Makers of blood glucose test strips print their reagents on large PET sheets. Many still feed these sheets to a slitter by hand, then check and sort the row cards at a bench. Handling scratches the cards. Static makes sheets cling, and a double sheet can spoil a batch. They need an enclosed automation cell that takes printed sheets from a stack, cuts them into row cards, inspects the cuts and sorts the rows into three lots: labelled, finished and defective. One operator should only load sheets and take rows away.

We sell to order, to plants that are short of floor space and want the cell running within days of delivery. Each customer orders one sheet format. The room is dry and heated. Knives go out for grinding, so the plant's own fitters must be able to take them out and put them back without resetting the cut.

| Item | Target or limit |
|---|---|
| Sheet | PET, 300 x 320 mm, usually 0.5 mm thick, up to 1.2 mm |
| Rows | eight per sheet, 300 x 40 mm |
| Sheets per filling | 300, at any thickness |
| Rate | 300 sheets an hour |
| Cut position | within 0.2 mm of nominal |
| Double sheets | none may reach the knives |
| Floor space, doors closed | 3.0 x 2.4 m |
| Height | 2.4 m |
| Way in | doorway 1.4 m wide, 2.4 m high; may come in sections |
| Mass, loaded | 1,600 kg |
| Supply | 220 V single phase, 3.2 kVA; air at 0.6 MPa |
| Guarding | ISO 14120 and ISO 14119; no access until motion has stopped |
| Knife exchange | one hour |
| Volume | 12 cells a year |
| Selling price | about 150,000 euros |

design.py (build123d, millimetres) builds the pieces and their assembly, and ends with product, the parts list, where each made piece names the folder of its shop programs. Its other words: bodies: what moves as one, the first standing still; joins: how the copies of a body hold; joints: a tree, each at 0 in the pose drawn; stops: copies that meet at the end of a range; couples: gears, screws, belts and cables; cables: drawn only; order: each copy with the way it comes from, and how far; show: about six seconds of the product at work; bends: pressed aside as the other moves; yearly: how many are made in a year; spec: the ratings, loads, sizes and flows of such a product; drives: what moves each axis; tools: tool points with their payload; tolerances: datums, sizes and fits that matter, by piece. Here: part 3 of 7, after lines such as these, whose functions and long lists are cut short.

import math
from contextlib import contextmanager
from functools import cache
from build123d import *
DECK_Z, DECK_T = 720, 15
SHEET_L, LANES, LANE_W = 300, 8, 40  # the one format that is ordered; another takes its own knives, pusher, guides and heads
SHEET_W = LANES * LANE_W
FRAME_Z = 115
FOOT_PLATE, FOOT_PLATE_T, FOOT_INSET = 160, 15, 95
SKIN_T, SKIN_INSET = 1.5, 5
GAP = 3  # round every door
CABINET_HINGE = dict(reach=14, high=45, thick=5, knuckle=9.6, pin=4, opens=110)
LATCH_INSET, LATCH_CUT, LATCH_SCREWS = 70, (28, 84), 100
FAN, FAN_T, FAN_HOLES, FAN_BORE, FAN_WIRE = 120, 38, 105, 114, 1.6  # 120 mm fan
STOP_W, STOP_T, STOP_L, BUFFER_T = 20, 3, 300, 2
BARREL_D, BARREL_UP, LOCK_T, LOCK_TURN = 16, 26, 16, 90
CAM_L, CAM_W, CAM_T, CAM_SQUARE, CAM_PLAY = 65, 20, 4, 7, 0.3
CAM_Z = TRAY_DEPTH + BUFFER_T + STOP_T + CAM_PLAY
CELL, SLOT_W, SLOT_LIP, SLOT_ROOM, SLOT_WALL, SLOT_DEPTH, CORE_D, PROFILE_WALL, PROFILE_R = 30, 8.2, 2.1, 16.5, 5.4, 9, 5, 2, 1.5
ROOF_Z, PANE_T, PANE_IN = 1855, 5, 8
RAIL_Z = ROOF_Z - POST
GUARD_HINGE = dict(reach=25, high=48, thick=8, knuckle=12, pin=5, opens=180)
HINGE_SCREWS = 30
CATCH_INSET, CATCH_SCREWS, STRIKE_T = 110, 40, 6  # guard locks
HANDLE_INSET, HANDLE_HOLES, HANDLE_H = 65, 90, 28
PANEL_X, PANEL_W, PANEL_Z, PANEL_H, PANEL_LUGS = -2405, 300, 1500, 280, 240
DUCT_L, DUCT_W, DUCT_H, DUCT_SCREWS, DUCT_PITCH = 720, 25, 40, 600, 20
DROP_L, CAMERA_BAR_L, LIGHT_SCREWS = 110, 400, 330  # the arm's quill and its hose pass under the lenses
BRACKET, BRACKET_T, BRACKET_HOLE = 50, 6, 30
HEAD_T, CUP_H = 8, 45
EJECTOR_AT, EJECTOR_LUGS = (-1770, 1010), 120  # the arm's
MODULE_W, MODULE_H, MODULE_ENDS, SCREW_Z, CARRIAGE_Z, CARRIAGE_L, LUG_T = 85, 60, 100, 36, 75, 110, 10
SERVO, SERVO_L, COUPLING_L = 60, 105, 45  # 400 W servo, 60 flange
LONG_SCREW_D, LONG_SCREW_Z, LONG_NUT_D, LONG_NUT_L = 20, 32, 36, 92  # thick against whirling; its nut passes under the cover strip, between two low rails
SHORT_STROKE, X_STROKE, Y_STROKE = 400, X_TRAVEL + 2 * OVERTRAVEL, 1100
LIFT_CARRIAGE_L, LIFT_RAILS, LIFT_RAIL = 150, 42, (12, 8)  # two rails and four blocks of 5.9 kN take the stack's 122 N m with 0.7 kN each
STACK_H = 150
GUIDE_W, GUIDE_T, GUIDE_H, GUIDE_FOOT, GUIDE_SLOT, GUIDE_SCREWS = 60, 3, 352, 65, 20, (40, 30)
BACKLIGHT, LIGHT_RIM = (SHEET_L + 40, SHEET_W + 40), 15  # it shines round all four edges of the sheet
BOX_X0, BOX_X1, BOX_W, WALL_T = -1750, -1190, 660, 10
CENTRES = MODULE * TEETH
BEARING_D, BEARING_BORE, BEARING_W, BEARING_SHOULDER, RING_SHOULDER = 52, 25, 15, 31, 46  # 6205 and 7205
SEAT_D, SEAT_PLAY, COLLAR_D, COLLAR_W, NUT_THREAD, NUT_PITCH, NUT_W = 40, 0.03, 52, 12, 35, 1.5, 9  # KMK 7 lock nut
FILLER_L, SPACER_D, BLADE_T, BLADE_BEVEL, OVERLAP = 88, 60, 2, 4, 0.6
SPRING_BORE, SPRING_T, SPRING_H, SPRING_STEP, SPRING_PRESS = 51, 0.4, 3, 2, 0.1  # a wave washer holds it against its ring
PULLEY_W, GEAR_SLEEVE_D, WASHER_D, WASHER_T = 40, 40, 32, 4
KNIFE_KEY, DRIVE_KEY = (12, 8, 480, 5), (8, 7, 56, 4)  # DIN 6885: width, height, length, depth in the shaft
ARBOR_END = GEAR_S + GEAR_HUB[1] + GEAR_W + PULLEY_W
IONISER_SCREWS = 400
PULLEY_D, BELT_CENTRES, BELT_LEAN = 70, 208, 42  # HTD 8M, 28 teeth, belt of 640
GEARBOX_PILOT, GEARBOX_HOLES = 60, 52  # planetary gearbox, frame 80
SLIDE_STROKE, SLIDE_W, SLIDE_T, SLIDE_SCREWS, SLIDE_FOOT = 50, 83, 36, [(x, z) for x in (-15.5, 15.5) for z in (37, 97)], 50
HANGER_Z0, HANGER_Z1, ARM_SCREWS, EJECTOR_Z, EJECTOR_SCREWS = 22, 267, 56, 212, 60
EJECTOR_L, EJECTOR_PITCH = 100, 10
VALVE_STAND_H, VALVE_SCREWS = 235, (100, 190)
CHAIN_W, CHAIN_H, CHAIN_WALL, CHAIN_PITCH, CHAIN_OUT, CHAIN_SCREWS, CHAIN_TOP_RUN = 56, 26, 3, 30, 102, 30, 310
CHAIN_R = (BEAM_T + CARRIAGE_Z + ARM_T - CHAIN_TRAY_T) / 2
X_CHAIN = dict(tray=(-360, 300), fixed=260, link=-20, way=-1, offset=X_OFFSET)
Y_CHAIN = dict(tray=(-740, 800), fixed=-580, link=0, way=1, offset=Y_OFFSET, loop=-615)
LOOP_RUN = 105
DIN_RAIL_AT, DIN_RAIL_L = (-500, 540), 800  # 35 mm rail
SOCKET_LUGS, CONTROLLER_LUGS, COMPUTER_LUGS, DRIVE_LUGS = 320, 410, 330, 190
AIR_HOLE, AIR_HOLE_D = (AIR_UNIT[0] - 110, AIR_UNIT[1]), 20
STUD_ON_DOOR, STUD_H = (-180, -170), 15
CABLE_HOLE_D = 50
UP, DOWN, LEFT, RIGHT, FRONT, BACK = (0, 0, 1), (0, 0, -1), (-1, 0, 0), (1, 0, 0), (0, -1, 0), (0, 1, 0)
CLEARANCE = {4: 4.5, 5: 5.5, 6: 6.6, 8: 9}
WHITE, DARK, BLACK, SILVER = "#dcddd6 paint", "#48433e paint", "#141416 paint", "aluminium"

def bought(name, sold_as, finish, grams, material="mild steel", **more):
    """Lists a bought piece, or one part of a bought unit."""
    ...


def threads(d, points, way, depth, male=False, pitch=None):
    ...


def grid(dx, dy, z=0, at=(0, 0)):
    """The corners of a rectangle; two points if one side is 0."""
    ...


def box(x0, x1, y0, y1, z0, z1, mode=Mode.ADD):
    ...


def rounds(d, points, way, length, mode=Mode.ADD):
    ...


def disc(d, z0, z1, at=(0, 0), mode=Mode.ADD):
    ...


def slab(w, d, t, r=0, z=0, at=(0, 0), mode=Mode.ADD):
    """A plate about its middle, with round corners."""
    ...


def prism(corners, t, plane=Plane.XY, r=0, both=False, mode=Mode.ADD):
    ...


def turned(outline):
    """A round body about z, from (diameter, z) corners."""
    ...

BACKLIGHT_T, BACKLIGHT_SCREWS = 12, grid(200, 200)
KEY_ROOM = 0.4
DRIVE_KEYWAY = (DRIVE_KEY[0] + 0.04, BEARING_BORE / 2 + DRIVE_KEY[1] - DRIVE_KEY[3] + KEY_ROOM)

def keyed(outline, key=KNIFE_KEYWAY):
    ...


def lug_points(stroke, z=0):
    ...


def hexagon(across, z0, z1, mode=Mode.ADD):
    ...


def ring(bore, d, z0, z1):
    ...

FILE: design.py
@cache
def make_slot_cover(length):
    """Its face lies on y = 0, and its barbs hook behind the slot's lips."""
    w = SLOT_W / 2
    half = [(w, 0), (w, SLOT_LIP), (w + 0.4, SLOT_LIP), (w - 0.3, 4), (w - 0.8, 4), (w - 0.8, 1)]
    with BuildPart() as cover:
        prism(half + [(-x, y) for x, y in half[::-1]], length)
    return cover.part


LONG_WEDGE, SHORT_WEDGE = 1040, 375


def glazing_wedge(length):
    """Along z, from the slot's mouth: it fills the slot beside the pane, and its barb hooks behind the lip."""
    thick = SLOT_W - PANE_T
    with BuildPart() as wedge:
        prism([(-3, 0), (6, 0), (6, thick - 1), (SLOT_LIP, thick + 0.6), (SLOT_LIP, thick), (0, thick), (0, thick + 2), (-3, thick - 1)], length)
    return wedge.part


@bought("Long wedge", f"glazing wedge clip for slot 8 and a 5 mm pane, cut to {LONG_WEDGE}", "#85888b rubber", 32, "rubber")
def make_long_wedge():
    return glazing_wedge(LONG_WEDGE)


@bought("Short wedge", f"glazing wedge clip for slot 8 and a 5 mm pane, cut to {SHORT_WEDGE}", "#85888b rubber", 12, "rubber")
def make_short_wedge():
    return glazing_wedge(SHORT_WEDGE)


# ---------------------------------------------------------------- bought fittings

UNDER_PLATE = FRAME_Z - FOOT_PLATE_T
LEVELLING_FOOT = "machine mount with cast steel base 76 and bonded rubber pad, stud M16 x 100, 1000 kg"


@bought("Levelling foot", LEVELLING_FOOT, "blackened steel", 420, threads=threads(16, [(0, 0, 40)], UP, 100, True))
def make_levelling_foot():
    with BuildPart() as foot:
        turned([(0, 8), (76, 8), (76, 16), (34, 28), (0, 28)])
        hexagon(22, 28, 40)
        disc(16, 40, 140)
    return foot.part


@bought("Foot pad", LEVELLING_FOOT, "#a8502c rubber", 50, "rubber")
def make_foot_pad():
    with BuildPart() as pad:
        disc(80, 0, 8)
    return pad.part


@bought("Castor", "heavy swivel castor 75 x 40, nylon wheel, stem M16 x 25, 250 kg", "black plastic", 800, threads=threads(16, [(0, 0, UNDER_PLATE)], UP, 25, True))
def make_castor():
    wheel_r, trail, top = 37.5, 22, UNDER_PLATE - 8
    with BuildPart() as castor:
        rounds(2 * wheel_r, [(trail, -20, wheel_r)], BACK, 40)
        rounds(12, [(trail, -28, wheel_r)], BACK, 56)
        for y in (-22, 25):
            prism([(-28, top - 12), (trail - 12, wheel_r - 10), (trail + 12, wheel_r - 10), (34, top - 12)], 3, Plane.XZ.offset(-y))
        disc(70, top - 14, top)
        hexagon(24, top, UNDER_PLATE)
        disc(16, UNDER_PLATE, UNDER_PLATE + 25)
    return castor.part


HINGE_HOLES = [(CELL / 2 + GAP / 2, s * HINGE_SCREWS / 2) for s in (-1, 1)]


def hinge_leaf(reach, high, thick, knuckle, pin, opens, moving, screwed=True, lift_off=False):
    """About its pin, with the wall on y = thick. The leaves meet when it is fully open."""
    s, end = (1 if moving else -1), high / 2
    door_knuckle = (0, end) if lift_off else (-high / 6, high / 6)
    post_knuckles = [(-end, 0)] if lift_off else [(-end, -high / 6), (high / 6 + 0.2, end)]
    with BuildPart() as leaf:
        box(s, s * reach, 0, thick, -end, end)
        disc(knuckle + 0.4, -end, end, mode=Mode.SUBTRACT)
        for z0, z1 in [door_knuckle] if moving else post_knuckles:
            disc(knuckle, z0, z1)
            box(s, s * reach, 0, thick, z0, z1)
        if moving:
            if opens < 180:
                heel = [(0, 0)] + [(9 * math.cos(math.radians(a)), 9 * math.sin(math.radians(a))) for a in (180 + opens, 270 + opens / 2, 360)]
                prism(heel, high / 3, Plane.XY.offset(-high / 6))
            disc(pin + 0.1, -end, end, mode=Mode.SUBTRACT)
        else:
            disc(pin, -end, end - 4 * lift_off)
        if screwed:
            with Locations(*[Plane(origin=(s * x, 0, z), z_dir=FRONT).location for x, z in HINGE_HOLES]):
                CounterSinkHole(2.75, 5.6, thick, 90)
    return leaf.part


CABINET_HINGE_NAME, GUARD_HINGE_NAME, LIFT_OFF_NAME = "weld-on cabinet hinge 45, stops at 110 degrees", "nylon hinge for profile 30, 48 x 50", "lift-off nylon hinge for profile 30, 48 x 50"


@bought("Cabinet hinge frame leaf", CABINET_HINGE_NAME, WHITE, 32)
def make_cabinet_hinge_frame_leaf():
    return hinge_leaf(**CABINET_HINGE, moving=False, screwed=False)


@bought("Cabinet hinge door leaf", CABINET_HINGE_NAME, WHITE, 26)
def make_cabinet_hinge_door_leaf():
    return hinge_leaf(**CABINET_HINGE, moving=True, screwed=False)


@bought("Hinge post leaf", GUARD_HINGE_NAME, "black plastic", 18, "PA6-GF30")
def make_hinge_post_leaf():
    return hinge_leaf(**GUARD_HINGE, moving=False)


@bought("Hinge door leaf", GUARD_HINGE_NAME, "black plastic", 11, "PA6-GF30")
def make_hinge_door_leaf():
    return hinge_leaf(**GUARD_HINGE, moving=True)


@bought("Lift-off post leaf", LIFT_OFF_NAME, "black plastic", 18, "PA6-GF30")
def make_lift_off_post_leaf():
    return hinge_leaf(**GUARD_HINGE, moving=False, lift_off=True)


@bought("Lift-off door leaf", LIFT_OFF_NAME, "black plastic", 11, "PA6-GF30")
def make_lift_off_door_leaf():
    return hinge_leaf(**GUARD_HINGE, moving=True, lift_off=True)


CABINET_LOCK = "flush cabinet lock 38 x 112 with pull, zinc; its key barrel makes a quarter turn and holds at both ends"


def lock_wings(start, z0, z1):
    """Two opposite sectors round the barrel: those of the barrel turn between those of the case."""
    for a in (start, start + 180):
        prism([(0, 0)] + [(13 * math.cos(math.radians(b)), 13 * math.sin(math.radians(b))) for b in (a, a + 90 - LOCK_TURN / 2)], z1 - z0, Plane.XY.offset(z0))


@bought("Lock case", CABINET_LOCK, "#8f9194 paint", 110, "zinc", threads=threads(4, grid(0, LATCH_SCREWS, at=(0, -BARREL_UP)), DOWN, 5))
def make_lock_case():
    """About the barrel, with the pull toward -y."""
    middle, pull = (0, -BARREL_UP), (0, -BARREL_UP - 13)
    with BuildPart() as case:
        slab(38, 112, -5.8, 4, at=middle)
        slab(LATCH_CUT[0] - 0.6, LATCH_CUT[1] - 0.6, LOCK_T, 2, at=middle)
        slab(LATCH_CUT[0] - 5, 52, 20, 2, z=-6, at=pull, mode=Mode.SUBTRACT)
        slab(LATCH_CUT[0] / 2, 56, 2.5, z=-4.5, at=(LATCH_CUT[0] / 4, pull[1]))
        lock_wings(135, LOCK_T, LOCK_T + 4)
        disc(BARREL_D + 0.1, -6, LOCK_T + 4, mode=Mode.SUBTRACT)
        disc(BARREL_D + 4.2, -6, -3.8, mode=Mode.SUBTRACT)
        rounds(4, grid(0, LATCH_SCREWS, at=middle), DOWN, 5.2, Mode.SUBTRACT)
    return case.part


@bought("Lock barrel", CABINET_LOCK, "chrome", 45, "zinc", threads=threads(5, [(0, 0, CAM_Z + CAM_T - 0.2)], DOWN, 12))
def make_lock_barrel():
    end = CAM_Z + CAM_T - 0.2
    with BuildPart() as barrel:
        turned([(0, -5.8), (BARREL_D + 4, -5.8), (BARREL_D + 4, -3.85), (BARREL_D, -3.85), (BARREL_D, CAM_Z), (0, CAM_Z)])
        lock_wings(0, LOCK_T + 0.05, LOCK_T + 4)
        slab(CAM_SQUARE, CAM_SQUARE, end - CAM_Z, z=CAM_Z)
        slab(2, 9, 12, z=-5.8, mode=Mode.SUBTRACT)
        disc(5, end - 12, end, mode=Mode.SUBTRACT)
    return barrel.part


@bought("Lock cam", "flat cam 65 for a quarter-turn lock, steel, square hole 7", "zinc steel", 42)
def make_lock_cam():
    """Its bevelled edges ride up behind the door's stop."""
    half = [(CAM_W / 2 - 4, 0), (CAM_W / 2, 1.5), (CAM_W / 2, CAM_T)]
    with BuildPart() as cam:
        prism(half + [(-y, z) for y, z in half[::-1]], CAM_L + CAM_W / 2, Plane.YZ.offset(-CAM_W / 2))
        slab(CAM_SQUARE + 0.1, CAM_SQUARE + 0.1, CAM_T, mode=Mode.SUBTRACT)
    return cam.part


@bought("Door buffer", "self-adhesive rubber buffer strip 60 x 12 x 2", "black rubber", 2, "rubber")
def make_door_buffer():
    with BuildPart() as strip:
        slab(12, 60, BUFFER_T)
    return strip.part


@bought("Fan", "mains axial fan 120 x 120 x 38, 230 V 18 W, 160 m3/h", "black plastic", 500, "aluminium")
def make_fan():
    with BuildPart() as fan:
        for z in (0, FAN_T - 4):
            slab(FAN, FAN, 4, 6, z=z)
        disc(FAN - 1, 0, FAN_T)
        disc(FAN_BORE, 0, FAN_T, mode=Mode.SUBTRACT)
        rounds(4.5, grid(FAN_HOLES, FAN_HOLES), UP, FAN_T, Mode.SUBTRACT)
        disc(52, 2, FAN_T)
        box(-58, 58, -3, 3, FAN_T - 3, FAN_T)
        with Locations((0, 0, 17)), PolarLocations(39, 5):
            Box(30, 40, 1.5, rotation=(35, 0, 0))
    return fan.part


@bought("Fan guard", "wire finger guard for 120 mm fan", "chrome", 45)
def make_fan_guard():
    with BuildPart() as guard:
        with BuildSketch():
            for r in range(58, 9, -8):
                Circle(r)
                Circle(r - FAN_WIRE, mode=Mode.SUBTRACT)
            for turn in (45, 135):
                Rectangle(FAN_HOLES * math.sqrt(2), 2 * FAN_WIRE, rotation=turn)
            with GridLocations(FAN_HOLES, FAN_HOLES, 2, 2):
                Circle(4.5)
                Circle(2.25, mode=Mode.SUBTRACT)
        extrude(amount=FAN_WIRE)
    return guard.part


@bought("Door handle", "nylon pull handle with centre web, 90 between the holes, M5", "black plastic", 35, "PA6-GF30", threads=threads(5, grid(0, HANDLE_HOLES), UP, 13))
def make_door_handle():
    end, inner = HANDLE_HOLES / 2 + 8, HANDLE_HOLES / 2 - 7
    half = [(inner, 0), (end, 0), (end, HANDLE_H - 8), (end - 8, HANDLE_H)]
    with BuildPart() as handle:
        prism(half + [(-y, z) for y, z in half[::-1]] + [(-inner, HANDLE_H - 13), (6 - inner, HANDLE_H - 7), (inner - 6, HANDLE_H - 7), (inner, HANDLE_H - 13)], 12, Plane.YZ, r=1.5, both=True)
        box(-1.5, 1.5, -inner - 2, inner + 2, 0, HANDLE_H - 5)
        rounds(5, grid(0, HANDLE_HOLES), UP, 13, Mode.SUBTRACT)
    return handle.part


LUG = 8
GUARD_LOCK = "RFID-coded safety switch with magnetic guard locking, 500 N, two channels, 24 V 6 W, rated as the door's stop"


@bought("Door switch", GUARD_LOCK, "#c9cbcc plastic", 260, "PA6-GF30")
def make_door_switch():
    """Between its two screws, y up, on the top rail's inner face. Unlocked, its magnet still holds the door with 30 N."""
    with BuildPart() as switch:
        box(-30, 30, -CELL / 2, 10, 0, LUG)
        box(-30, 30, -46, -CELL / 2 + 5, STRIKE_T, 34)
        rounds(5.5, grid(CATCH_SCREWS, 0), UP, LUG, Mode.SUBTRACT)
    return switch.part


@bought("Door strike", "coded armature plate 60 x 24 x 6 for a guard lock, with two countersunk holes and tamper plugs", "zinc steel", 60)
def make_door_strike():
    with BuildPart() as strike:
        slab(60, 24, STRIKE_T, 3)
        with Locations(*grid(CATCH_SCREWS, 0, STRIKE_T)):
            CounterSinkHole(2.75, 5.6, STRIKE_T, 90)
    return strike.part


@bought("Angle bracket", "die-cast angle bracket 50 x 50 x 30, for M8", SILVER, 55, "aluminium")
def make_angle_bracket():
    with BuildPart() as bracket:
        prism([(0, 0), (BRACKET, 0), (BRACKET, BRACKET_T), (BRACKET_T, BRACKET), (0, BRACKET)], 15, Plane.YZ, both=True)
        box(-11, 11, BRACKET_T, BRACKET, BRACKET_T, BRACKET, Mode.SUBTRACT)
        rounds(9, [(0, BRACKET_HOLE, 0)], UP, BRACKET_T, Mode.SUBTRACT)
        rounds(9, [(0, 0, BRACKET_HOLE)], BACK, BRACKET_T, Mode.SUBTRACT)
    return bracket.part


@bought("Star knob", "star knob 32, M6x16 stud, DIN 6336", "black plastic", 16, "PA6-GF30", threads=threads(6, [(0, 0, 0)], DOWN, 16, True))
def make_star_knob():
    with BuildPart() as knob:
        turned([(0, -16), (6, -16), (6, 0), (14, 0), (14, 10), (32, 13), (32, 19), (26, 21), (0, 21)])
        with Locations((0, 0, 15)), PolarLocations(18, 7):
            Cylinder(4.5, 14, mode=Mode.SUBTRACT)
    return knob.part


@bought("Thumb screw", "knurled thumb screw M6x16, stainless", "stainless steel", 14, "stainless steel", threads=threads(6, [(0, 0, 0)], DOWN, 16, True))
def make_thumb_screw():
    with BuildPart() as screw:
        turned([(0, -16), (6, -16), (6, 0), (12, 0), (12, 8), (18, 8), (18, 13), (0, 13)])
    return screw.part


# ---------------------------------------------------------------- bought electrics and pneumatics

TOWER_LIGHT = "tower light 50 mm, red, yellow and green, 24 V 3 W, M20 stem"
TOWER_TIER_Z, TOWER_TIER = 128, 42


@bought("Tower base", TOWER_LIGHT, "#d4d6d4 plastic", 150, "ABS", threads=threads(20, [(0, 0, 0)], DOWN, 12, True))
def make_tower_base():
    with BuildPart() as base:
        turned([(10, -12), (20, -12), (20, 0), (40, 0), (40, 6), (26, 10), (26, 56), (44, 66), (52, 70), (52, TOWER_TIER_Z), (10, TOWER_TIER_Z)])
        rounds(34, [(0, -16, 36)], BACK, 32)
        disc(10, -12, TOWER_TIER_Z, mode=Mode.SUBTRACT)
    return base.part


def tower_tier():
    with BuildPart() as tier:
        turned([(0, 0), (50, 0), (52, 1), (52, TOWER_TIER - 1), (50, TOWER_TIER), (0, TOWER_TIER)])
    return tier.part


@bought("Green lamp", TOWER_LIGHT, "#129a62 plastic", 35, "PC")
def make_green_lamp():
    return tower_tier()


@bought("Yellow lamp", TOWER_LIGHT, "#f2cc12 plastic", 35, "PC")
def make_yellow_lamp():
    return tower_tier()


@bought("Red lamp", TOWER_LIGHT, "#b5182b plastic", 35, "PC")
def make_red_lamp():
    return tower_tier()


OPERATOR_PANEL = "operator panel 24 V 12 W with 10 inch touch screen, start and reset buttons and emergency stop 2 NC"
MUSHROOM = [(22, 0), (29, 0), (29, 10), (22, 12), (22, 17), (40, 17), (40, 25), (30, 30), (0, 31)]
PANEL_DEPTH = (1, 80)  # from the top rail's inner face; so close behind the pane, no hand gets past it
SCREEN_AT, SCREEN_CUT, BUTTONS_Z, BUTTON_XS, BUTTON_D, PANEL_ENTRY = (10, 160), (218, 128), 55, (-60, 10, 70), 22, (-100, 160)


@bought("Panel case", OPERATOR_PANEL, "#e2e2df paint", 2600)
def make_panel_case():
    """From the top rail's inner face, with z = 0 at its lower edge."""
    slot_z = RAIL_Z + CELL / 2 - PANEL_Z
    with BuildPart() as case:
        box(-PANEL_W / 2, PANEL_W / 2, *PANEL_DEPTH, 0, PANEL_H)
        box(2 - PANEL_W / 2, PANEL_W / 2 - 2, PANEL_DEPTH[0] + 2, PANEL_DEPTH[1] - 2, 2, PANEL_H - 2, Mode.SUBTRACT)
        for x, _, _ in grid(PANEL_LUGS, 0):
            box(x - 15, x + 15, 0, 60, PANEL_H, PANEL_H + LUG)
            box(x - 15, x + 15, 0, LUG, PANEL_H, slot_z + 12)
            rounds(5.5, [(x, 0, slot_z)], BACK, LUG, Mode.SUBTRACT)
        rounds(20, [(PANEL_ENTRY[0], PANEL_DEPTH[1], PANEL_ENTRY[1])], FRONT, 2, Mode.SUBTRACT)
        rounds(BUTTON_D, [(x, PANEL_DEPTH[0], BUTTONS_Z) for x in BUTTON_XS], BACK, 2, Mode.SUBTRACT)
        with Locations((SCREEN_AT[0], PANEL_DEPTH[0], SCREEN_AT[1])):
            Box(SCREEN_CUT[0], 4, SCREEN_CUT[1], mode=Mode.SUBTRACT)
    return case.part


@bought("Touch screen", OPERATOR_PANEL, "#23272c plastic", 700, "ABS")
def make_touch_screen():
    with BuildPart() as screen:
        slab(230, 140, 6, 4)
        slab(206, 118, 1, z=5, mode=Mode.SUBTRACT)
        slab(*SCREEN_CUT, -32)
        slab(SCREEN_CUT[0] + 12, 40, -8, z=-2)
    return screen.part


def contact_block():
    """Behind the panel, with the collar that clamps it."""
    disc(BUTTON_D, -2, 0)
    slab(30, 36, -40, z=-2)


@bought("Stop button", OPERATOR_PANEL, "#cf1f2e plastic", 60, "PA6")
def make_stop_button():
    with BuildPart() as button:
        turned([(0, 0), *MUSHROOM])
        contact_block()
    return button.part


@bought("Push button", OPERATOR_PANEL, "#1d8a48 plastic", 35, "PA6")
def make_push_button():
    with BuildPart() as button:
        turned([(0, 0), (29, 0), (29, 10), (23, 10), (23, 13), (0, 13)])
        contact_block()
    return button.part


def camera_case():
    """About its screw, y up. The long side of its field lies along the rows."""
    with BuildPart() as camera:
        box(-15, 15, -58, 10, 0, 4)
        box(-15, 15, -58, -14, 4, 36)
        rounds(30, [(0, -58, 20)], FRONT, 27)
        rounds(24, [(0, -85, 20)], BACK, 4, Mode.SUBTRACT)
        disc(5.5, 0, 4, mode=Mode.SUBTRACT)
    return camera.part


@bought("Camera", "CCD camera 5 MP, 2/3 inch, with 12 mm lens and mounting plate, 24 V 3 W", "#1c1d20 paint", 190, "aluminium")
def make_camera():
    """It sees 365 x 305 of the work, 530 below."""
    return camera_case()


@bought("Wide camera", "CCD camera 5 MP, 2/3 inch, with 8 mm lens and mounting plate, 24 V 3 W", "#1c1d20 paint", 190, "aluminium")
def make_wide_camera():
    """It sees 551 x 461, and reads the defect marks of a whole sheet."""
    return camera_case()


@bought("Bar light", "LED bar light 300 mm, 24 V 9 W", "white plastic", 260, "aluminium")
def make_bar_light():
    with BuildPart() as light:
        slab(LIGHT_SCREWS + 20, 28, LUG)
        slab(LIGHT_SCREWS - 24, 28, 20)
        rounds(5.5, grid(LIGHT_SCREWS, 0), UP, LUG, Mode.SUBTRACT)
    return light.part


@bought("Backlight", "LED backlight 340 x 360, 24 V 24 W", "white plastic", 1900, "aluminium", threads=threads(5, BACKLIGHT_SCREWS, UP, 9))
def make_backlight():
    with BuildPart() as light:
        slab(*BACKLIGHT, BACKLIGHT_T, 10)
        rounds(5, BACKLIGHT_SCREWS, UP, 9, Mode.SUBTRACT)
    return light.part


@bought("Stack sensor", "photoelectric sensor M12x1 with collar, diffuse, PNP, 24 V", "nickel", 30, "brass", threads=threads(12, [(0, 0, 0)], DOWN, GUIDE_T, True, 1))
def make_stack_sensor():
    with BuildPart() as sensor:
        turned([(0, -GUIDE_T), (12, -GUIDE_T), (12, 0), (17, 0), (17, 4), (12, 4), (12, 36), (0, 36)])
    return sensor.part


@bought("Separator nozzle", "ionising air nozzle M12x1 with solenoid valve, 24 V 3 W, 60 l/min", "#30343a plastic", 70, "ABS", threads=threads(12, [(0, 0, 0)], DOWN, GUIDE_T, True, 1))
def make_separator_nozzle():
    """It blows between the top sheets, and takes their charge away."""
    with BuildPart() as nozzle:
        turned([(2, -GUIDE_T), (12, -GUIDE_T), (12, 0), (17, 0), (17, 8), (24, 8), (24, 50), (0, 50), (0, 6), (2, 6)])
    return nozzle.part


SEPARATOR = "sheet separator, rubber lip in a plug M12x1"


@bought("Separator plug", SEPARATOR, "black plastic", 2, "PA6", threads=threads(12, [(0, 0, 0)], DOWN, GUIDE_T, True, 1))
def make_separator_plug():
    with BuildPart() as plug:
        disc(12, -GUIDE_T, 0)
        hexagon(15, 0, 8)
        disc(9, -GUIDE_T, 6, mode=Mode.SUBTRACT)
        disc(12, 3, 6, mode=Mode.SUBTRACT)
    return plug.part


@bought("Separator lip", SEPARATOR, "#a8502c rubber", 0.8, "rubber")
def make_separator_lip():
    """It reaches 1 over the top sheet's edge, and strips a second sheet off it."""
    with BuildPart() as lip:
        disc(9, -GUIDE_T, 6)
        disc(12, 3, 6)
        box(-3, 3, 0.8, 3.3, -GUIDE_T - 2, -GUIDE_T)
    return lip.part


@bought("Ioniser", "ioniser bar 380 mm, 24 V 5 W", "#30343a plastic", 420, "ABS")
def make_ioniser():
    with BuildPart() as bar:
        slab(IONISER_SCREWS + 20, 14, 4)
        box(15 - IONISER_SCREWS / 2, IONISER_SCREWS / 2 - 15, -24, 7, 0, 22)
        rounds(5.5, grid(IONISER_SCREWS, 0), UP, 4, Mode.SUBTRACT)
    return bar.part


DUCT = "slotted wiring duct 25 x 40 with lid, PVC, cut to 720"


@bought("Wiring duct", DUCT, "#9b9e9f plastic", 190, "PVC")
def make_wiring_duct():
    with BuildPart() as duct:
        slab(DUCT_L, DUCT_W, DUCT_H)
        slab(DUCT_L, DUCT_W - 4, DUCT_H, z=2, mode=Mode.SUBTRACT)
        with Locations((0, 0, DUCT_H / 2)), GridLocations(DUCT_PITCH, 0, DUCT_L // DUCT_PITCH - 1, 1):
            Box(8, DUCT_W, 24, mode=Mode.SUBTRACT)
        rounds(5.5, grid(DUCT_SCREWS, 0), UP, 2, Mode.SUBTRACT)
    return duct.part


@bought("Duct lid", DUCT, "#9b9e9f plastic", 55, "PVC")
def make_duct_lid():
    with BuildPart() as lid:
        slab(DUCT_L, DUCT_W + 3, 6.5, z=DUCT_H - 5)
        slab(DUCT_L, DUCT_W, 5, z=DUCT_H - 5, mode=Mode.SUBTRACT)
        rounds(12, grid(DUCT_SCREWS, 0, DUCT_H), UP, 2, Mode.SUBTRACT)
    return lid.part


@bought("Grommet", "rubber grommet for a 50 mm hole, 15 mm plate", "black rubber", 20, "rubber")
def make_grommet():
    with BuildPart() as grommet:
        turned([(44, 3), (58, 3), (58, 0), (CABLE_HOLE_D + 1.2, 0), (CABLE_HOLE_D + 1.2, -DECK_T), (44, -DECK_T)])
    return grommet.part


@bought("Skin grommet", "push-in rubber grommet with tapered lip, for a 20 mm hole in a 1.5 mm panel, bore 15", "black rubber", 1.9, "rubber", flexible=True)
def make_skin_grommet():
    with BuildPart() as grommet:
        turned([(15, 2), (25, 2), (25, 0), (AIR_HOLE_D, 0), (AIR_HOLE_D, -SKIN_T), (21.5, -SKIN_T), (19, -SKIN_T - 4), (15, -SKIN_T - 4)])
    return grommet.part


DIN_TOP = 7.5


@bought("DIN rail", "mounting rail 35 x 7.5, EN 60715, cut to 800", "zinc steel", 265)
def make_din_rail():
    half = [(13.5, 0), (13.5, DIN_TOP - 1), (17.5, DIN_TOP - 1), (17.5, DIN_TOP), (12.5, DIN_TOP), (12.5, 1)]
    with BuildPart() as rail:
        prism(half + [(-y, z) for y, z in half[::-1]], DIN_RAIL_L / 2, Plane.YZ, both=True)
        rounds(4.5, grid(DUCT_SCREWS, 0), UP, 1, Mode.SUBTRACT)
    return rail.part


DIN_UNITS = {"Terminal block": (80, 56, 45), "Circuit breaker": (36, 84, 70), "Mains filter": (50, 100, 60), "Contactor": (45, 80, 85), "Power supply": (82, 125, 110),
             "Branch breakers": (72, 84, 70), "Circuit protector": (45, 90, 100), "Safety relay": (45, 100, 110), "PLC": (150, 90, 80), "Light controller": (45, 110, 90), "Network switch": (30, 110, 90)}


def din_unit(name):
    """A case that clips on the rail, with a step for its terminals at each end."""
    wide, long, high = DIN_UNITS[name]
    half = [(17.5, DIN_TOP), (17.5, DIN_TOP - 1), (17, DIN_TOP - 1), (17.8, 4), (long / 2, 4), (long / 2, 0.7 * high), (long / 2 - 14, 0.7 * high), (long / 2 - 14, high)]
    with BuildPart() as unit:
        prism(half + [(-y, z) for y, z in half[::-1]], wide / 2, Plane.YZ, both=True)
    return unit.part


@bought("Terminal block", "terminal blocks 4 mm2, 32 A, 12 ways with earth, rail clip", "#8d9196 plastic", 150, "PA6")
def make_terminal_block():
    return din_unit("Terminal block")


@bought("Circuit breaker", "residual current circuit breaker 2 poles, 230 V C16, rail clip", "white plastic", 220, "PA6")
def make_circuit_breaker():
    return din_unit("Circuit breaker")


@bought("Branch breakers", "four miniature circuit breakers 1P+N on a busbar, 230 V, C10, C6, C4 and C1, rail clip", "white plastic", 480, "PA6")
def make_branch_breakers():
    return din_unit("Branch breakers")


@bought("Circuit protector", "electronic circuit protector 24 V, 8 channels, each set from 1 to 4 A, rail clip", "#8d9196 plastic", 210, "PA6")
def make_circuit_protector():
    return din_unit("Circuit protector")


@bought("Mains filter", "mains filter 250 V 20 A, rail clip", "zinc steel", 450)
def make_mains_filter():
    return din_unit("Mains filter")


@bought("Contactor", "contactor 25 A, coil 24 V, mirror contact, rail clip", "#3a3d42 plastic", 370, "PA6")
def make_contactor():
    return din_unit("Contactor")


@bought("Power supply", "power supply 230 V to 24 V 480 W, 20 A, rail clip", SILVER, 1300, "aluminium")
def make_power_supply():
    return din_unit("Power supply")


@bought("Safety relay", "two-channel safety relay 24 V with manual reset, instant contacts and contacts delayed by 0.5 s, rail clip", "#e8c41c plastic", 320, "PA6")
def make_safety_relay():
    return din_unit("Safety relay")


@bought("PLC", "PLC 24 V, 32 inputs, 32 outputs, EtherCAT, rail clip", "#2b2e33 plastic", 700, "ABS")
def make_plc():
    return din_unit("PLC")


@bought("Light controller", "LED light controller, 6 channels, 24 V, rail clip", "#2b2e33 plastic", 350, "ABS")
def make_light_controller():
    return din_unit("Light controller")


@bought("Network switch", "Ethernet switch, 12 ports, 24 V, rail clip", "#3d5a80 plastic", 400, "ABS")
def make_network_switch():
    return din_unit("Network switch")


def cased(w, d, h, lugs, fins=0):
    """A case on a 2 mm base whose lugs reach the screws, with cooling ribs on top."""
    with BuildPart() as case:
        slab(max(w, 2 * lugs[-1][0] + 14), max(d, 2 * lugs[-1][1] + 14), 2)
        slab(w, d, h, 3)
        rounds(4.5, lugs, UP, 2, Mode.SUBTRACT)
        if fins:
            with Locations((0, 0, h)), GridLocations((w - 16) / fins, 0, fins, 1):
                Box((w - 16) / fins / 2, d - 30, 6, mode=Mode.SUBTRACT)
    return case.part


@bought("Servo drive", "servo drive 230 V, to 750 W, 5 A, 15 A peak, with 24 V logic supply, safe torque off and brake output", "#26282c plastic", 1100, "aluminium")
def make_servo_drive():
    return cased(55, DRIVE_LUGS - 20, 160, grid(0, DRIVE_LUGS), 4)


@bought("Arm controller", "SCARA controller 230 V 1.2 kVA, four drives, with safeguard and stop inputs and safety-rated position limits", "#c8cacb paint", 7500)
def make_arm_controller():
    return cased(CONTROLLER_LUGS - 30, 350, 180, grid(CONTROLLER_LUGS, 200), 12)


@bought("Vision computer", "fanless vision computer 24 V 60 W", "#2c565c paint", 4500, "aluminium")
def make_vision_computer():
    return cased(COMPUTER_LUGS - 24, 260, 110, grid(COMPUTER_LUGS, 200), 14)


@bought("Socket strip", "socket strip 230 V 16 A, 5 ways, with lit switch", "black plastic", 450, "ABS")
def make_socket_strip():
    return cased(SOCKET_LUGS - 20, 55, 42, grid(SOCKET_LUGS, 0), 5)


@bought("Isolator knob", "lockable isolator knob, M22", "#cf1f2e plastic", 50, "PA6", threads=threads(22, [(0, 0, 0)], DOWN, 10, True, 1))
def make_isolator_knob():
    with BuildPart() as knob:
        disc(22, -10, 0)
        slab(64, 64, 8, 5)
        disc(54, 8, 20)
        slab(12, 52, 34, 3)
    return knob.part


@bought("Isolator", "main isolator switch 2 poles, 230 V 25 A", "#3a3d42 plastic", 150, "PA6", threads=threads(22, [(0, 0, 0)], DOWN, 10, pitch=1))
def make_isolator():
    with BuildPart() as switch:
        slab(50, 62, -55, 3)
        disc(22, -10, 0, mode=Mode.SUBTRACT)
        box(-1.4, 1.4, 11.1, 12.6, 0, SKIN_T - 0.2)
    return switch.part


@bought("Rear stop button", "emergency stop mushroom head 40, M22", "#cf1f2e plastic", 35, "PA6", threads=threads(22, [(0, 0, 0)], DOWN, 10, True, 1))
def make_rear_stop_button():
    with BuildPart() as button:
        turned([(0, -10), (22, -10), *MUSHROOM])
    return button.part


@bought("Stop contacts", "contact block 2 NC for an emergency stop, 24 V, with its M22 collar", "#3a3d42 plastic", 30, "PA6", threads=threads(22, [(0, 0, 0)], DOWN, 10, pitch=1))
def make_stop_contacts():
    with BuildPart() as block:
        slab(30, 36, -40, 3)
        disc(22, -10, 0, mode=Mode.SUBTRACT)
        box(-1.4, 1.4, 11.1, 12.6, 0, SKIN_T - 0.2)
    return block.part


@bought("Cable gland", "cable gland M20x1.5, for 10 to 13 mm cable", "black plastic", 12, "PA6", threads=threads(20, [(0, 0, 0)], DOWN, 9, True))
def make_cable_gland():
    with BuildPart() as gland:
        hexagon(24, 0, 6)
        turned([(0, -9), (20, -9), (20, 6), (23, 8), (23, 20), (17, 26), (0, 26)])
        disc(12, -9, 26, mode=Mode.SUBTRACT)
    return gland.part


def earth_post(shank):
    with BuildPart() as stud:
        disc(16, 0, 3)
        hexagon(10, 3, 8)
        disc(6, -shank, STUD_H)
    return stud.part


@bought("Earth stud", "weld-on earth stud M6 with its nut and serrated washer", "zinc steel", 9)
def make_earth_stud():
    return earth_post(0)


@bought("Earth bolt", "earth stud M6 with serrated collar, terminal nut and a threaded shank of 10", "zinc steel", 11, threads=threads(6, [(0, 0, 0)], DOWN, 10, True))
def make_earth_bolt():
    return earth_post(10)


@bought("Air unit", "filter regulator G1/4, 0.6 MPa, with pressure switch and 24 V dump valve", "#b9bcc0 paint", 750, "aluminium")
def make_air_unit():
    with BuildPart() as unit:
        box(-60, 60, -20, 50, 0, 2)
        box(-60, 60, -20, 20, 0, 50)
        rounds(38, [(-20, -20, 28)], FRONT, 85)
        rounds(30, [(-20, 20, 30)], BACK, 42)
        disc(38, 50, 64, (-20, 0))
        rounds(4.5, grid(100, 0, at=(0, 40)), UP, 2, Mode.SUBTRACT)
    return unit.part


@bought("Valve terminal", "valve terminal, four 5/2 solenoid valves, 24 V 1 W each", "#55585c plastic", 900, "aluminium")
def make_valve_terminal():
    with BuildPart() as terminal:
        slab(VALVE_SCREWS[0] + 20, 80, 4)
        box(-40, 40, -40, -10, 0, 130)
        with Locations((0, 12, 67)), GridLocations(20, 0, 4, 1):
            Box(18, 46, 120)
        rounds(5.5, grid(VALVE_SCREWS[0], 0), UP, 4, Mode.SUBTRACT)
    return terminal.part


EJECTOR_YS = [(k + 0.7) * EJECTOR_PITCH - EJECTOR_L / 2 for k in range(LANES)]


@bought("Ejector block", "vacuum ejector terminal with EtherCAT node, 8 circuits, each with supply and blow-off valves, check valve and vacuum switch, 24 V 10 W", "#d9dadb plastic", 720, "aluminium")
def make_ejector_block():
    wide = EJECTOR_SCREWS - 12
    with BuildPart() as block:
        slab(EJECTOR_SCREWS + 14, EJECTOR_L, 4)
        for y in EJECTOR_YS:
            slab(wide, EJECTOR_PITCH - 0.5, 44, at=(0, y))
            for x in (-wide / 4, wide / 4):  # the two valves
                slab(18, EJECTOR_PITCH - 1, 16, z=44, at=(x, y))
        slab(wide, 16, 60, at=(0, EJECTOR_L / 2 - 8))  # the bus node
        rounds(4.5, grid(EJECTOR_SCREWS, 0), UP, 4, Mode.SUBTRACT)
    return block.part


ENERGY_CHAIN = "energy chain 50 x 20, bend radius 56, pitch 30, with both end brackets, cut to length"


def chain_sides(outline):
    """Both rows of side plates, from a sketch about the chain's middle."""
    for y in (-CHAIN_W / 2, CHAIN_W / 2 - CHAIN_WALL):
        extrude(Pos(0, y) * outline, amount=CHAIN_WALL, dir=BACK)


def chain_links(places, inner_bars=True):
    """At each place, whose z points into the bend: the cross bars, and the seam and pin on each side."""
    with Locations(*places):
        with Locations(*[(0, 0, s * (CHAIN_H - CHAIN_WALL - 0.4) / 2) for s in (-1, 1)[:1 + inner_bars]]):
            Box(CHAIN_PITCH / 2, CHAIN_W - 2, CHAIN_WALL - 0.6)
        with Locations(*[(0, s * CHAIN_W / 2, 0) for s in (-1, 1)]):
            Cylinder(4, 2, rotation=(90, 0, 0), mode=Mode.SUBTRACT)
        with Locations(*[(CHAIN_PITCH / 2 - 3, s * CHAIN_W / 2, 0) for s in (-1, 1)]):
            Box(1.5, 2, CHAIN_H + 6, mode=Mode.SUBTRACT)


def chain_bracket():
    slab(CHAIN_PITCH, CHAIN_W, CHAIN_WALL)
    rounds(CLEARANCE[4], grid(0, CHAIN_SCREWS), UP, CHAIN_WALL, Mode.SUBTRACT)


def chain_run(chain):
    """On the tray, from the screws of its bracket along +x into the bend."""
    length = chain["way"] * (chain["offset"] + chain["link"] - chain["fixed"]) + CHAIN_TOP_RUN
    with BuildPart() as run:
        with BuildSketch(Plane.XZ) as side:
            with Locations(((length - CHAIN_PITCH / 2) / 2, CHAIN_H / 2)):
                Rectangle(length + CHAIN_PITCH / 2, CHAIN_H)
            with Locations((length, CHAIN_H / 2 + CHAIN_R)):
                Circle(CHAIN_R + CHAIN_H / 2)
            with Locations((length, CHAIN_H + CHAIN_R + CHAIN_H)):
                Rectangle(4 * CHAIN_R, 2 * (CHAIN_R + CHAIN_H), mode=Mode.SUBTRACT)
        chain_sides(side.sketch)
        chain_bracket()
        links = [Pos(k * CHAIN_PITCH, 0, CHAIN_H / 2) for k in range(1, int(length / CHAIN_PITCH) + 1)]
        chain_links(links[:-1])
        chain_links(links[-1:], inner_bars=False)
    return run.part


@bought("X chain run", ENERGY_CHAIN, "black plastic", 200, "PA6-GF30")
def make_x_chain_run():
    return chain_run(X_CHAIN)


@bought("Y chain run", ENERGY_CHAIN, "black plastic", 620, "PA6-GF30")
def make_y_chain_run():
    return chain_run(Y_CHAIN)


@bought("Chain bend", ENERGY_CHAIN, "black plastic", 260, "PA6-GF30")
def make_chain_bend():
    """On the arm, from the screws of its bracket along +x, and down round the bend."""
    centre, lowest = (CHAIN_TOP_RUN, CHAIN_H / 2 - CHAIN_R), CHAIN_H - 2 * CHAIN_R + 0.3
    with BuildPart() as bend:
        with BuildSketch(Plane.XZ) as side:
            with Locations(centre):
                Circle(CHAIN_R + CHAIN_H / 2)
                Circle(CHAIN_R - CHAIN_H / 2, mode=Mode.SUBTRACT)
                Rectangle(2 * CHAIN_R, 4 * CHAIN_R, align=(Align.MAX, Align.CENTER), mode=Mode.SUBTRACT)
            with Locations((CHAIN_TOP_RUN, lowest)):
                Rectangle(4 * CHAIN_R, CHAIN_R, align=(Align.CENTER, Align.MAX), mode=Mode.SUBTRACT)
            with Locations((-CHAIN_PITCH / 2, 0)):
                Rectangle(CHAIN_TOP_RUN + CHAIN_PITCH / 2, CHAIN_H, align=(Align.MIN, Align.MIN))
        chain_sides(side.sketch)
        chain_bracket()
        straight = [Pos(k * CHAIN_PITCH, 0, CHAIN_H / 2) for k in range(1, CHAIN_TOP_RUN // CHAIN_PITCH + 1)]
        curved = [Pos(centre[0], 0, centre[1]) * Rot(Y=turn) * Pos(Z=CHAIN_R) for turn in range(20, 111, 30)]
        chain_links([place * Rot(X=180) for place in straight + curved])
    return bend.part


@bought("Chain loop", "energy chain 50 x 20, bend radius 56, 10 links with one end bracket", "black plastic", 150, "PA6-GF30")
def make_chain_loop():
    """It stands still at the rear end of the Y tray, and leads the looms round from the valves."""
    centre = (LOOP_RUN, CHAIN_H / 2 + CHAIN_R)
    with BuildPart() as loop:
        with BuildSketch(Plane.XZ) as side:
            with Locations(centre):
                Circle(CHAIN_R + CHAIN_H / 2)
                Circle(CHAIN_R - CHAIN_H / 2, mode=Mode.SUBTRACT)
                Rectangle(2 * CHAIN_R, 4 * CHAIN_R, align=(Align.MAX, Align.CENTER), mode=Mode.SUBTRACT)
            with Locations((LOOP_RUN, 0)):
                Rectangle(LOOP_RUN + CHAIN_PITCH / 2, CHAIN_H, align=(Align.MAX, Align.MIN))
        chain_sides(side.sketch)
        chain_bracket()
        straight = [Pos(k * CHAIN_PITCH, 0, CHAIN_H / 2) for k in range(1, LOOP_RUN // CHAIN_PITCH + 1)]
        chain_links(straight + [Pos(centre[0], 0, centre[1]) * Rot(Y=-turn) * Pos(Z=-CHAIN_R) for turn in range(20, 171, 30)])
    return loop.part


@bought("Arm ejector", "vacuum ejector, 40 l/min, with supply and blow-off valves, check valve and vacuum switch, 24 V 2 W", "#d9dadb plastic", 280, "aluminium")
def make_arm_ejector():
    with BuildPart() as ejector:
        slab(EJECTOR_LUGS + 16, 30, 4)
        slab(EJECTOR_LUGS - 20, 30, 70, 3)
        rounds(CLEARANCE[6], grid(EJECTOR_LUGS, 0), UP, 4, Mode.SUBTRACT)
    return ejector.part


@bought("Vacuum cup", "vacuum suction cup 15 mm, nitrile, on a sprung stem M8 with hose barb, 6 N", "nickel", 16, "brass", threads=threads(8, [(0, 0, 0)], UP, HEAD_T, True))
def make_vacuum_cup():
    with BuildPart() as cup:
        turned([(2.5, 4 - CUP_H), (13, -CUP_H), (15, -CUP_H), (8, 6 - CUP_H), (8, 12 - CUP_H), (5, 12 - CUP_H), (5, -18), (9, -18), (9, -4), (8, -4), (8, HEAD_T), (4, HEAD_T), (4, HEAD_T + 10), (2.5, HEAD_T + 10)])
        hexagon(12, -4, 0)
        disc(2.5, -4, 0, mode=Mode.SUBTRACT)
    return cup.part


@bought("Vacuum distributor", "vacuum distributor with check valve, 8 outlets for 4 mm tube, hollow stud M8", SILVER, 45, "aluminium", threads=threads(8, [(0, 0, 0)], UP, HEAD_T, True))
def make_vacuum_distributor():
    with BuildPart() as block:
        turned([(0, -18), (30, -18), (30, 0), (8, 0), (8, HEAD_T), (6, HEAD_T), (6, 0), (0, 0)])
    return block.part


SLIDE = "guided air cylinder 20 x 50 with reed switches, 188 N at 0.6 MPa"
SLIDE_RODS, SLIDE_BODY = grid(56, 0), (12, 122)


@bought("Slide body", SLIDE, SILVER, 620, "aluminium", threads=threads(5, [(x, SLIDE_T / 2, z) for x, z in SLIDE_SCREWS], FRONT, 10))
def make_slide_body():
    with BuildPart() as body:
        slab(SLIDE_W, SLIDE_T, SLIDE_BODY[1] - SLIDE_BODY[0], 2, z=SLIDE_BODY[0])
        rounds(12.1, SLIDE_RODS, UP, SLIDE_BODY[1], Mode.SUBTRACT)
        disc(10.1, 0, 40, mode=Mode.SUBTRACT)
        disc(20, 40, 50 + SLIDE_STROKE, mode=Mode.SUBTRACT)
        rounds(5, [(x, SLIDE_T / 2, z) for x, z in SLIDE_SCREWS], FRONT, 10, Mode.SUBTRACT)
    return body.part


@bought("Slide rod", SLIDE, "steel", 380, threads=threads(5, grid(SLIDE_FOOT, 0), UP, 10))
def make_slide_rod():
    with BuildPart() as rod:
        slab(SLIDE_W - 2, 30, 10, 2)
        rounds(12, SLIDE_RODS, UP, SLIDE_BODY[1] - 2)
        disc(10, 0, 40 + SLIDE_STROKE)
        disc(19.9, 40 + SLIDE_STROKE, 50 + SLIDE_STROKE)
        rounds(5, grid(SLIDE_FOOT, 0), UP, 10, Mode.SUBTRACT)
    return rod.part


@bought("Sheet stack", "300 test sheets, PET, 300 x 320 x 0.5", "#eef0f2 plastic", 19900, "PET", prop=True)
def make_sheet_stack():
    with BuildPart() as stack:
        slab(SHEET_L, SHEET_W, STACK_H)
    return stack.part


@bought("Row cards", "six row cards, PET, 300 x 40 x 0.5", "#22357f plastic", 50, "PET", prop=True)
def make_row_cards():
    with BuildPart() as cards:
        slab(SHEET_L, LANE_W, 3)
    return cards.part


# ---------------------------------------------------------------- bought parts of the slitter

SEALED_BEARING = "sealed deep groove ball bearing 6205-2RS, 25 x 52 x 15"
ANGULAR_PAIR = "matched pair of sealed angular contact ball bearings 7205 DB, 25 x 52 x 30"

def bearing_ring(rows, outer, size=(BEARING_BORE, BEARING_D, BEARING_W), lands=(33.6, 44), ridge=(46.5, 6)):  # each row of balls is a ridge on the inner ring
    bore, d, width = size
    seat, land, play = (d, lands[1], 0.03) if outer else (bore, lands[0], 0)
    ball, half, track = ridge[0] + 2 * play, ridge[1] / 2 + play, []
    for z in [(k + 0.5) * width for k in range(rows)]:
        track += [(land, z - half), (ball, z - half), (ball, z + half), (land, z + half)]
    with BuildPart() as part:
        turned([(seat, 0), (land, 0), *track, (land, rows * width), (seat, rows * width)])
    return part.part


@bought("Front bearing inner ring", SEALED_BEARING, "steel", 70, "bearing steel")
def make_front_bearing_inner_ring():
    return bearing_ring(1, outer=False)


@bought("Front bearing outer ring", SEALED_BEARING, "steel", 60, "bearing steel")
def make_front_bearing_outer_ring():
    return bearing_ring(1, outer=True)


@bought("Rear bearing inner ring", ANGULAR_PAIR, "steel", 140, "bearing steel")
def make_rear_bearing_inner_ring():
    return bearing_ring(2, outer=False)


@bought("Rear bearing outer ring", ANGULAR_PAIR, "steel", 120, "bearing steel")
def make_rear_bearing_outer_ring():
    return bearing_ring(2, outer=True)


@bought("Arbor nut", "slotted lock nut KMK 7, M35x1.5, with its own locking screw", "blackened steel", 65, threads=threads(NUT_THREAD, [(0, 0, 0)], UP, NUT_W, pitch=NUT_PITCH))
def make_arbor_nut():
    with BuildPart() as nut:
        turned([(NUT_THREAD, 0), (46, 0), (52, 2), (52, NUT_W), (NUT_THREAD, NUT_W)])
        with Locations((0, 0, NUT_W / 2)), PolarLocations(26, 4):
            Box(4, 5, NUT_W, mode=Mode.SUBTRACT)
    return nut.part


def parallel_key(width, height, length, _):
    with BuildPart() as key:
        with BuildSketch(Plane.YZ):
            SlotOverall(length, width, rotation=90)
        extrude(amount=height)
    return key.part


@bought("Knife key", "parallel key DIN6885 A 12 x 8 x 480, steel C45", "steel", 360)
def make_knife_key():
    return parallel_key(*KNIFE_KEY)


@bought("Drive key", "parallel key DIN6885 A 8 x 7 x 56, steel C45", "steel", 24)
def make_drive_key():
    return parallel_key(*DRIVE_KEY)


@bought("Feed ring", "polyurethane stripper ring for a 60 mm spacer, 83.4 x 24, 70 Shore A", "#33302e rubber", 75, "rubber")
def make_feed_ring():
    return ring(SPACER_D - 1.5, CENTRES - 0.6, 0, 24)


@bought("Blade spring", "wave washer 51 x 61 x 0.4, four waves, spring steel, free height 4.5, 70 N at 3", "steel", 2.8, "spring steel", flexible=True)
def make_blade_spring():
    """Four waves, which press on the spacer and the blade."""
    t, rise, pitch = SPRING_T, SPRING_H + 2 * SPRING_PRESS - SPRING_T, SPRING_BORE / 2 + 2
    wave = [(k * pitch / 8, rise * math.sin(k * math.pi / 8) ** 2) for k in range(-10, 11)]
    with BuildPart() as washer:
        with BuildSketch(Plane.XZ):
            with BuildLine():
                Spline(*wave)
                Spline(*[(x, z + t) for x, z in wave])
                for x, z in (wave[0], wave[-1]):
                    Line((x, z), (x, z + t))
            make_face()
        extrude(amount=SPRING_BORE, both=True)
        disc(SPRING_BORE + 10, -1, 2 * SPRING_H, mode=Mode.INTERSECT)
        disc(SPRING_BORE, -1, 2 * SPRING_H, mode=Mode.SUBTRACT)
    return washer.part


BELT_W = 30


def pulley():  # the teeth of pulleys and belts are left out
    edge = (PULLEY_W - BELT_W) / 2 - 1
    return keyed([(BEARING_BORE, 0), (PULLEY_D + 8, 0), (PULLEY_D + 8, edge), (PULLEY_D, edge), (PULLEY_D, PULLEY_W - edge), (PULLEY_D + 8, PULLEY_W - edge),
                  (PULLEY_D + 8, PULLEY_W), (BEARING_BORE, PULLEY_W)], DRIVE_KEYWAY)


@bought("Clutch pulley", "timing pulley HTD 8M, 28 teeth, 30 mm belt, bore 25, keyway, with slip clutch set to 25 N m", "blackened steel", 950)
def make_clutch_pulley():
    return pulley()


@bought("Motor pulley", "timing pulley HTD 8M, 28 teeth, 30 mm belt, bore 25, keyway", SILVER, 380, "aluminium")
def make_motor_pulley():
    return pulley()


def belt(d1, d2, centres, width, thick):
    """Round two pulleys, the first at the origin and the second along x."""
    lean = math.asin((d1 - d2) / 2 / centres)
    with BuildPart() as band:
        for extra, mode in ((thick, Mode.ADD), (0, Mode.SUBTRACT)):
            r1, r2 = d1 / 2 + extra, d2 / 2 + extra
            a, b = (r1 * math.sin(lean), r1 * math.cos(lean)), (centres + r2 * math.sin(lean), r2 * math.cos(lean))
            with BuildSketch():
                with BuildLine():
                    Line(a, b)
                    ThreePointArc(b, (centres + r2, 0), (b[0], -b[1]))
                    Line((b[0], -b[1]), (a[0], -a[1]))
                    ThreePointArc((a[0], -a[1]), (-r1, 0), a)
                make_face()
            extrude(amount=width, mode=mode)
    return band.part


@bought("Knife belt", "timing belt round-tooth 8 mm, 30 wide, endless, 640 long, 80 teeth", "black rubber", 110, "rubber", flexible=True)
def make_knife_belt():
    return belt(PULLEY_D, PULLEY_D, BELT_CENTRES, BELT_W, 2.6)


KNIFE_DRIVE = "servo motor 750 W, 2.4 N m, 3000 rpm, with encoder and planetary gearbox 10 to 1"
GEARBOX_SCREWS = grid(GEARBOX_HOLES + 14, GEARBOX_HOLES + 14)
PULLEY_S = ARBOR_END - PULLEY_W
MOTOR_SHOULDER = PULLEY_S - (BOX_W / 2 - WALL_T)


@bought("Knife motor", KNIFE_DRIVE, "#1e1f22 paint", 4900, threads=threads(6, GEARBOX_SCREWS, DOWN, 12))
def make_knife_motor():
    with BuildPart() as motor:
        slab(80, 80, -20, 5)
        disc(80, -80, -20)
        slab(80, 80, -125, 10, z=-80)
        disc(70, -230, -205)
        disc(GEARBOX_PILOT, 0, 3)
        disc(BEARING_SHOULDER + 0.1, -40, 3, mode=Mode.SUBTRACT)
        rounds(6, GEARBOX_SCREWS, DOWN, 12, Mode.SUBTRACT)
    return motor.part


@bought("Knife motor shaft", KNIFE_DRIVE, "steel", 500, threads=threads(8, [(0, 0, MOTOR_SHOULDER + PULLEY_W - 0.5)], DOWN, 18))
def make_knife_motor_shaft():
    end = MOTOR_SHOULDER + PULLEY_W - 0.5
    with BuildPart() as shaft:
        disc(BEARING_SHOULDER, -39.9, MOTOR_SHOULDER)
        disc(BEARING_BORE, MOTOR_SHOULDER, end)
        box(0, DRIVE_KEYWAY[1] - KEY_ROOM, -DRIVE_KEY[0] / 2, DRIVE_KEY[0] / 2, MOTOR_SHOULDER + 3, end - 3)
        disc(8, end - 18, end, mode=Mode.SUBTRACT)
    return shaft.part


# ---------------------------------------------------------------- linear modules, bought with their motors

LINEAR_MODULE = ("ball screw linear module 85 x 60, cut to stroke, with one rail or two, 400 W servo motor, 1.27 N m, and limit switches; "
                 "screw diameter 16 and fixed in a double-row angular contact bearing, in the long module diameter 20 and fixed in a preloaded angular contact pair")
END_PLATE, JOURNAL_D, MODULE_BEARING, NUT_D, COUPLING_BORE = 15, 10, (26, 12), 28, 44
LONG_BEARING = LONG_JOURNAL_D, LONG_BEARING_D, LONG_BEARING_W = 15, 32, 9  # a 7002 DB pair at the long screw's motor end, a floating 6002 at the other
LONG_BEARING_LANDS, LONG_BEARING_RIDGE = (20.4, 26.6), (28, 4)
LOCK_NUT_D, LOCK_NUT_FACE, LOCK_NUT_W = 25, 21, 9  # KMK 2, M15x1
RING_NUT_D, RING_NUT_W, RING_NUT_RELIEF, OUTER_SHOULDER = 35, 8, 2, 29  # M35x1.5
PAIR_BOSS_D, PAIR_BOSS_L, LONG_BUFFER_Y = 40, 15, 21  # the buffers stand beside the boss
LONG_END = Y_STROKE / 2 + MODULE_ENDS
FIXED_X, FLOATING_X = RING_NUT_W - LONG_END, LONG_END - END_PLATE + 1  # the bearings' faces toward the motor
SHORT_BEARING_LANDS, SHORT_BEARING_RIDGE = (15, 21), (22.5, 3)  # a double-row 3000, 10 x 26 x 12, at each short screw's motor end
SHORT_LOCK_NUT_D, SHORT_LOCK_NUT_FACE = 20, 16  # KMK 0, M10x0.75
SHORT_RING_NUT_D, SHORT_SHOULDER = 30, 23  # M30x1.5
SHORT_NECK, LONG_NECK = LOCK_NUT_W + 1, 4  # from the end plate to the coupling


def module_body(stroke, carriage_l=CARRIAGE_L, screw_z=SCREW_Z, bearing_d=MODULE_BEARING[0], buffer_y=16):
    """Along x about mid-travel, with the motor toward -x: extrusion, end plates, cover strip, buffers, clamps and coupling housing."""
    end, side = stroke / 2 + MODULE_ENDS, MODULE_W / 2
    inside = end - END_PLATE
    with BuildPart() as body:
        box(-end, end, -side, side, 0, MODULE_H)
        box(-inside, inside, -36, 36, 8, MODULE_H, Mode.SUBTRACT)
        box(-inside, inside, -side, side, 50, MODULE_H, Mode.SUBTRACT)
        box(-inside, inside, -30, 30, 54, 57)
        for s in (-1, 1):
            for z in (16, 28, 40):
                box(-inside, inside, s * side, s * (side - 3), z, z + 4, Mode.SUBTRACT)
            for k in (-1, 1):
                box(s * inside, s * (stroke + carriage_l) / 2, k * buffer_y, k * (buffer_y + 14), 28, 44)
        for x, y, _ in lug_points(stroke):
            box(x - 12, x + 12, math.copysign(side, y), math.copysign(abs(y) + 10, y), 0, LUG_T)
        rounds(9, lug_points(stroke), UP, LUG_T, Mode.SUBTRACT)
        box(-end - COUPLING_L, -end, -SERVO / 2, SERVO / 2, screw_z - SERVO / 2, screw_z + SERVO / 2)
        rounds(COUPLING_BORE, [(-end, 0, screw_z)], LEFT, COUPLING_L, Mode.SUBTRACT)
        rounds(bearing_d, [(-end, 0, screw_z)], RIGHT, END_PLATE, Mode.SUBTRACT)
        rounds(bearing_d, [(inside, 0, screw_z)], RIGHT, MODULE_BEARING[1], Mode.SUBTRACT)
        rounds(7, [(end, y, z) for y in (-30, 30) for z in (14, 46)], LEFT, 3, Mode.SUBTRACT)
    return body.part


def short_module_body(stroke, carriage_l=CARRIAGE_L):
    """The motor's end plate takes the fixed bearing against a shoulder, and the coupling housing's floor takes the ring nut."""
    plain, mouth = module_body(stroke, carriage_l), [(-stroke / 2 - MODULE_ENDS - RING_NUT_W, 0, SCREW_Z)]
    with BuildPart() as body:
        add(plain)
        rounds(COUPLING_BORE, mouth, RIGHT, RING_NUT_W + END_PLATE)
        rounds(SHORT_SHOULDER, mouth, RIGHT, RING_NUT_W + END_PLATE, Mode.SUBTRACT)
        rounds(MODULE_BEARING[0], mouth, RIGHT, RING_NUT_W + MODULE_BEARING[1], Mode.SUBTRACT)
        rounds(SHORT_RING_NUT_D, mouth, RIGHT, RING_NUT_W + RING_NUT_RELIEF, Mode.SUBTRACT)
    return body.part


def module_rail(stroke, section=(15, 12)):
    with BuildPart() as rail:
        slab(stroke + 2 * (MODULE_ENDS - END_PLATE), *section, z=8)
    return rail.part


def module_screw(stroke, d=16, journal=JOURNAL_D, shoulders=None, neck=SHORT_NECK):
    """Along z, with its coupling at the lower end."""
    end = stroke / 2 + MODULE_ENDS
    inside = end - END_PLATE
    low, high = shoulders or (MODULE_BEARING[1] - end, inside - 1)
    with BuildPart() as screw:
        turned([(0, inside + 11), (journal, inside + 11), (journal, high), (d, high), (d, low), (journal, low), (journal, -end - neck),
                (32, -end - neck), (32, -end - 38), (14, -end - 38), (14, -end - 22), (0, -end - 22)])
    return screw.part


@bought("Module body 400", LINEAR_MODULE, SILVER, 2700, "aluminium")
def make_module_body_400():
    return short_module_body(SHORT_STROKE)


@bought("Module body 510", LINEAR_MODULE, SILVER, 3110, "aluminium")
def make_module_body_510():
    return short_module_body(X_STROKE)


@bought("Module body 1100", LINEAR_MODULE, "#8b8d90 paint", 5300, "aluminium")
def make_module_body_1100():
    """A boss on the motor's end plate takes the fixed bearing, against a shoulder."""
    plain, mouth = module_body(Y_STROKE, CARRIAGE_L, LONG_SCREW_Z, LONG_BEARING_D, LONG_BUFFER_Y), [(-LONG_END, 0, LONG_SCREW_Z)]
    with BuildPart() as body:
        add(plain)
        rounds(PAIR_BOSS_D, mouth, RIGHT, END_PLATE + PAIR_BOSS_L)
        rounds(OUTER_SHOULDER, mouth, RIGHT, END_PLATE + PAIR_BOSS_L, Mode.SUBTRACT)
        rounds(LONG_BEARING_D, mouth, RIGHT, RING_NUT_W + 2 * LONG_BEARING_W, Mode.SUBTRACT)
        rounds(RING_NUT_D, mouth, RIGHT, RING_NUT_W + RING_NUT_RELIEF, Mode.SUBTRACT)
    return body.part


@bought("Module rail 400", LINEAR_MODULE, "steel", 800)
def make_module_rail_400():
    return module_rail(SHORT_STROKE)


@bought("Module rail 510", LINEAR_MODULE, "steel", 950)
def make_module_rail_510():
    return module_rail(X_STROKE)


@bought("Module rail 1100", LINEAR_MODULE, "steel", 890)
def make_module_rail_1100():
    return module_rail(Y_STROKE, LIFT_RAIL)


@bought("Ball screw 400", LINEAR_MODULE, "steel", 950)
def make_ball_screw_400():
    return module_screw(SHORT_STROKE)


@bought("Ball screw 510", LINEAR_MODULE, "steel", 1115)
def make_ball_screw_510():
    return module_screw(X_STROKE)


@bought("Ball screw 1100", LINEAR_MODULE, "steel", 3100)
def make_ball_screw_1100():
    return module_screw(Y_STROKE, LONG_SCREW_D, LONG_JOURNAL_D, (FIXED_X + 2 * LONG_BEARING_W, FLOATING_X), LONG_NECK)


@bought("Screw bearing", LINEAR_MODULE, "steel", 35, "bearing steel")
def make_screw_bearing():
    return ring(JOURNAL_D + 0.06, MODULE_BEARING[0], 0, MODULE_BEARING[1])


def short_bearing_ring(outer):
    return bearing_ring(2, outer, (JOURNAL_D, MODULE_BEARING[0], MODULE_BEARING[1] / 2), SHORT_BEARING_LANDS, SHORT_BEARING_RIDGE)


@bought("Short fixed bearing inner ring", LINEAR_MODULE, "steel", 12, "bearing steel")
def make_short_fixed_bearing_inner_ring():
    return short_bearing_ring(outer=False)


@bought("Short fixed bearing outer ring", LINEAR_MODULE, "steel", 15, "bearing steel")
def make_short_fixed_bearing_outer_ring():
    return short_bearing_ring(outer=True)


def long_bearing_ring(rows, outer):
    return bearing_ring(rows, outer, LONG_BEARING, LONG_BEARING_LANDS, LONG_BEARING_RIDGE)


@bought("Fixed bearing inner ring", LINEAR_MODULE, "steel", 28, "bearing steel")
def make_fixed_bearing_inner_ring():
    return long_bearing_ring(2, outer=False)


@bought("Fixed bearing outer ring", LINEAR_MODULE, "steel", 32, "bearing steel")
def make_fixed_bearing_outer_ring():
    return long_bearing_ring(2, outer=True)


@bought("Floating bearing inner ring", LINEAR_MODULE, "steel", 14, "bearing steel")
def make_floating_bearing_inner_ring():
    return long_bearing_ring(1, outer=False)


@bought("Floating bearing outer ring", LINEAR_MODULE, "steel", 16, "bearing steel")
def make_floating_bearing_outer_ring():
    return long_bearing_ring(1, outer=True)


def module_lock_nut(bore, face, d):
    """It draws the fixed bearing's inner rings against the screw's shoulder, which preloads a pair."""
    with BuildPart() as nut:
        turned([(bore, 0), (face, 0), (d, -2), (d, -LOCK_NUT_W), (bore, -LOCK_NUT_W)])
        with Locations((0, 0, -LOCK_NUT_W / 2)), PolarLocations(d / 2, 4):
            Box(3, 4, LOCK_NUT_W, mode=Mode.SUBTRACT)
    return nut.part
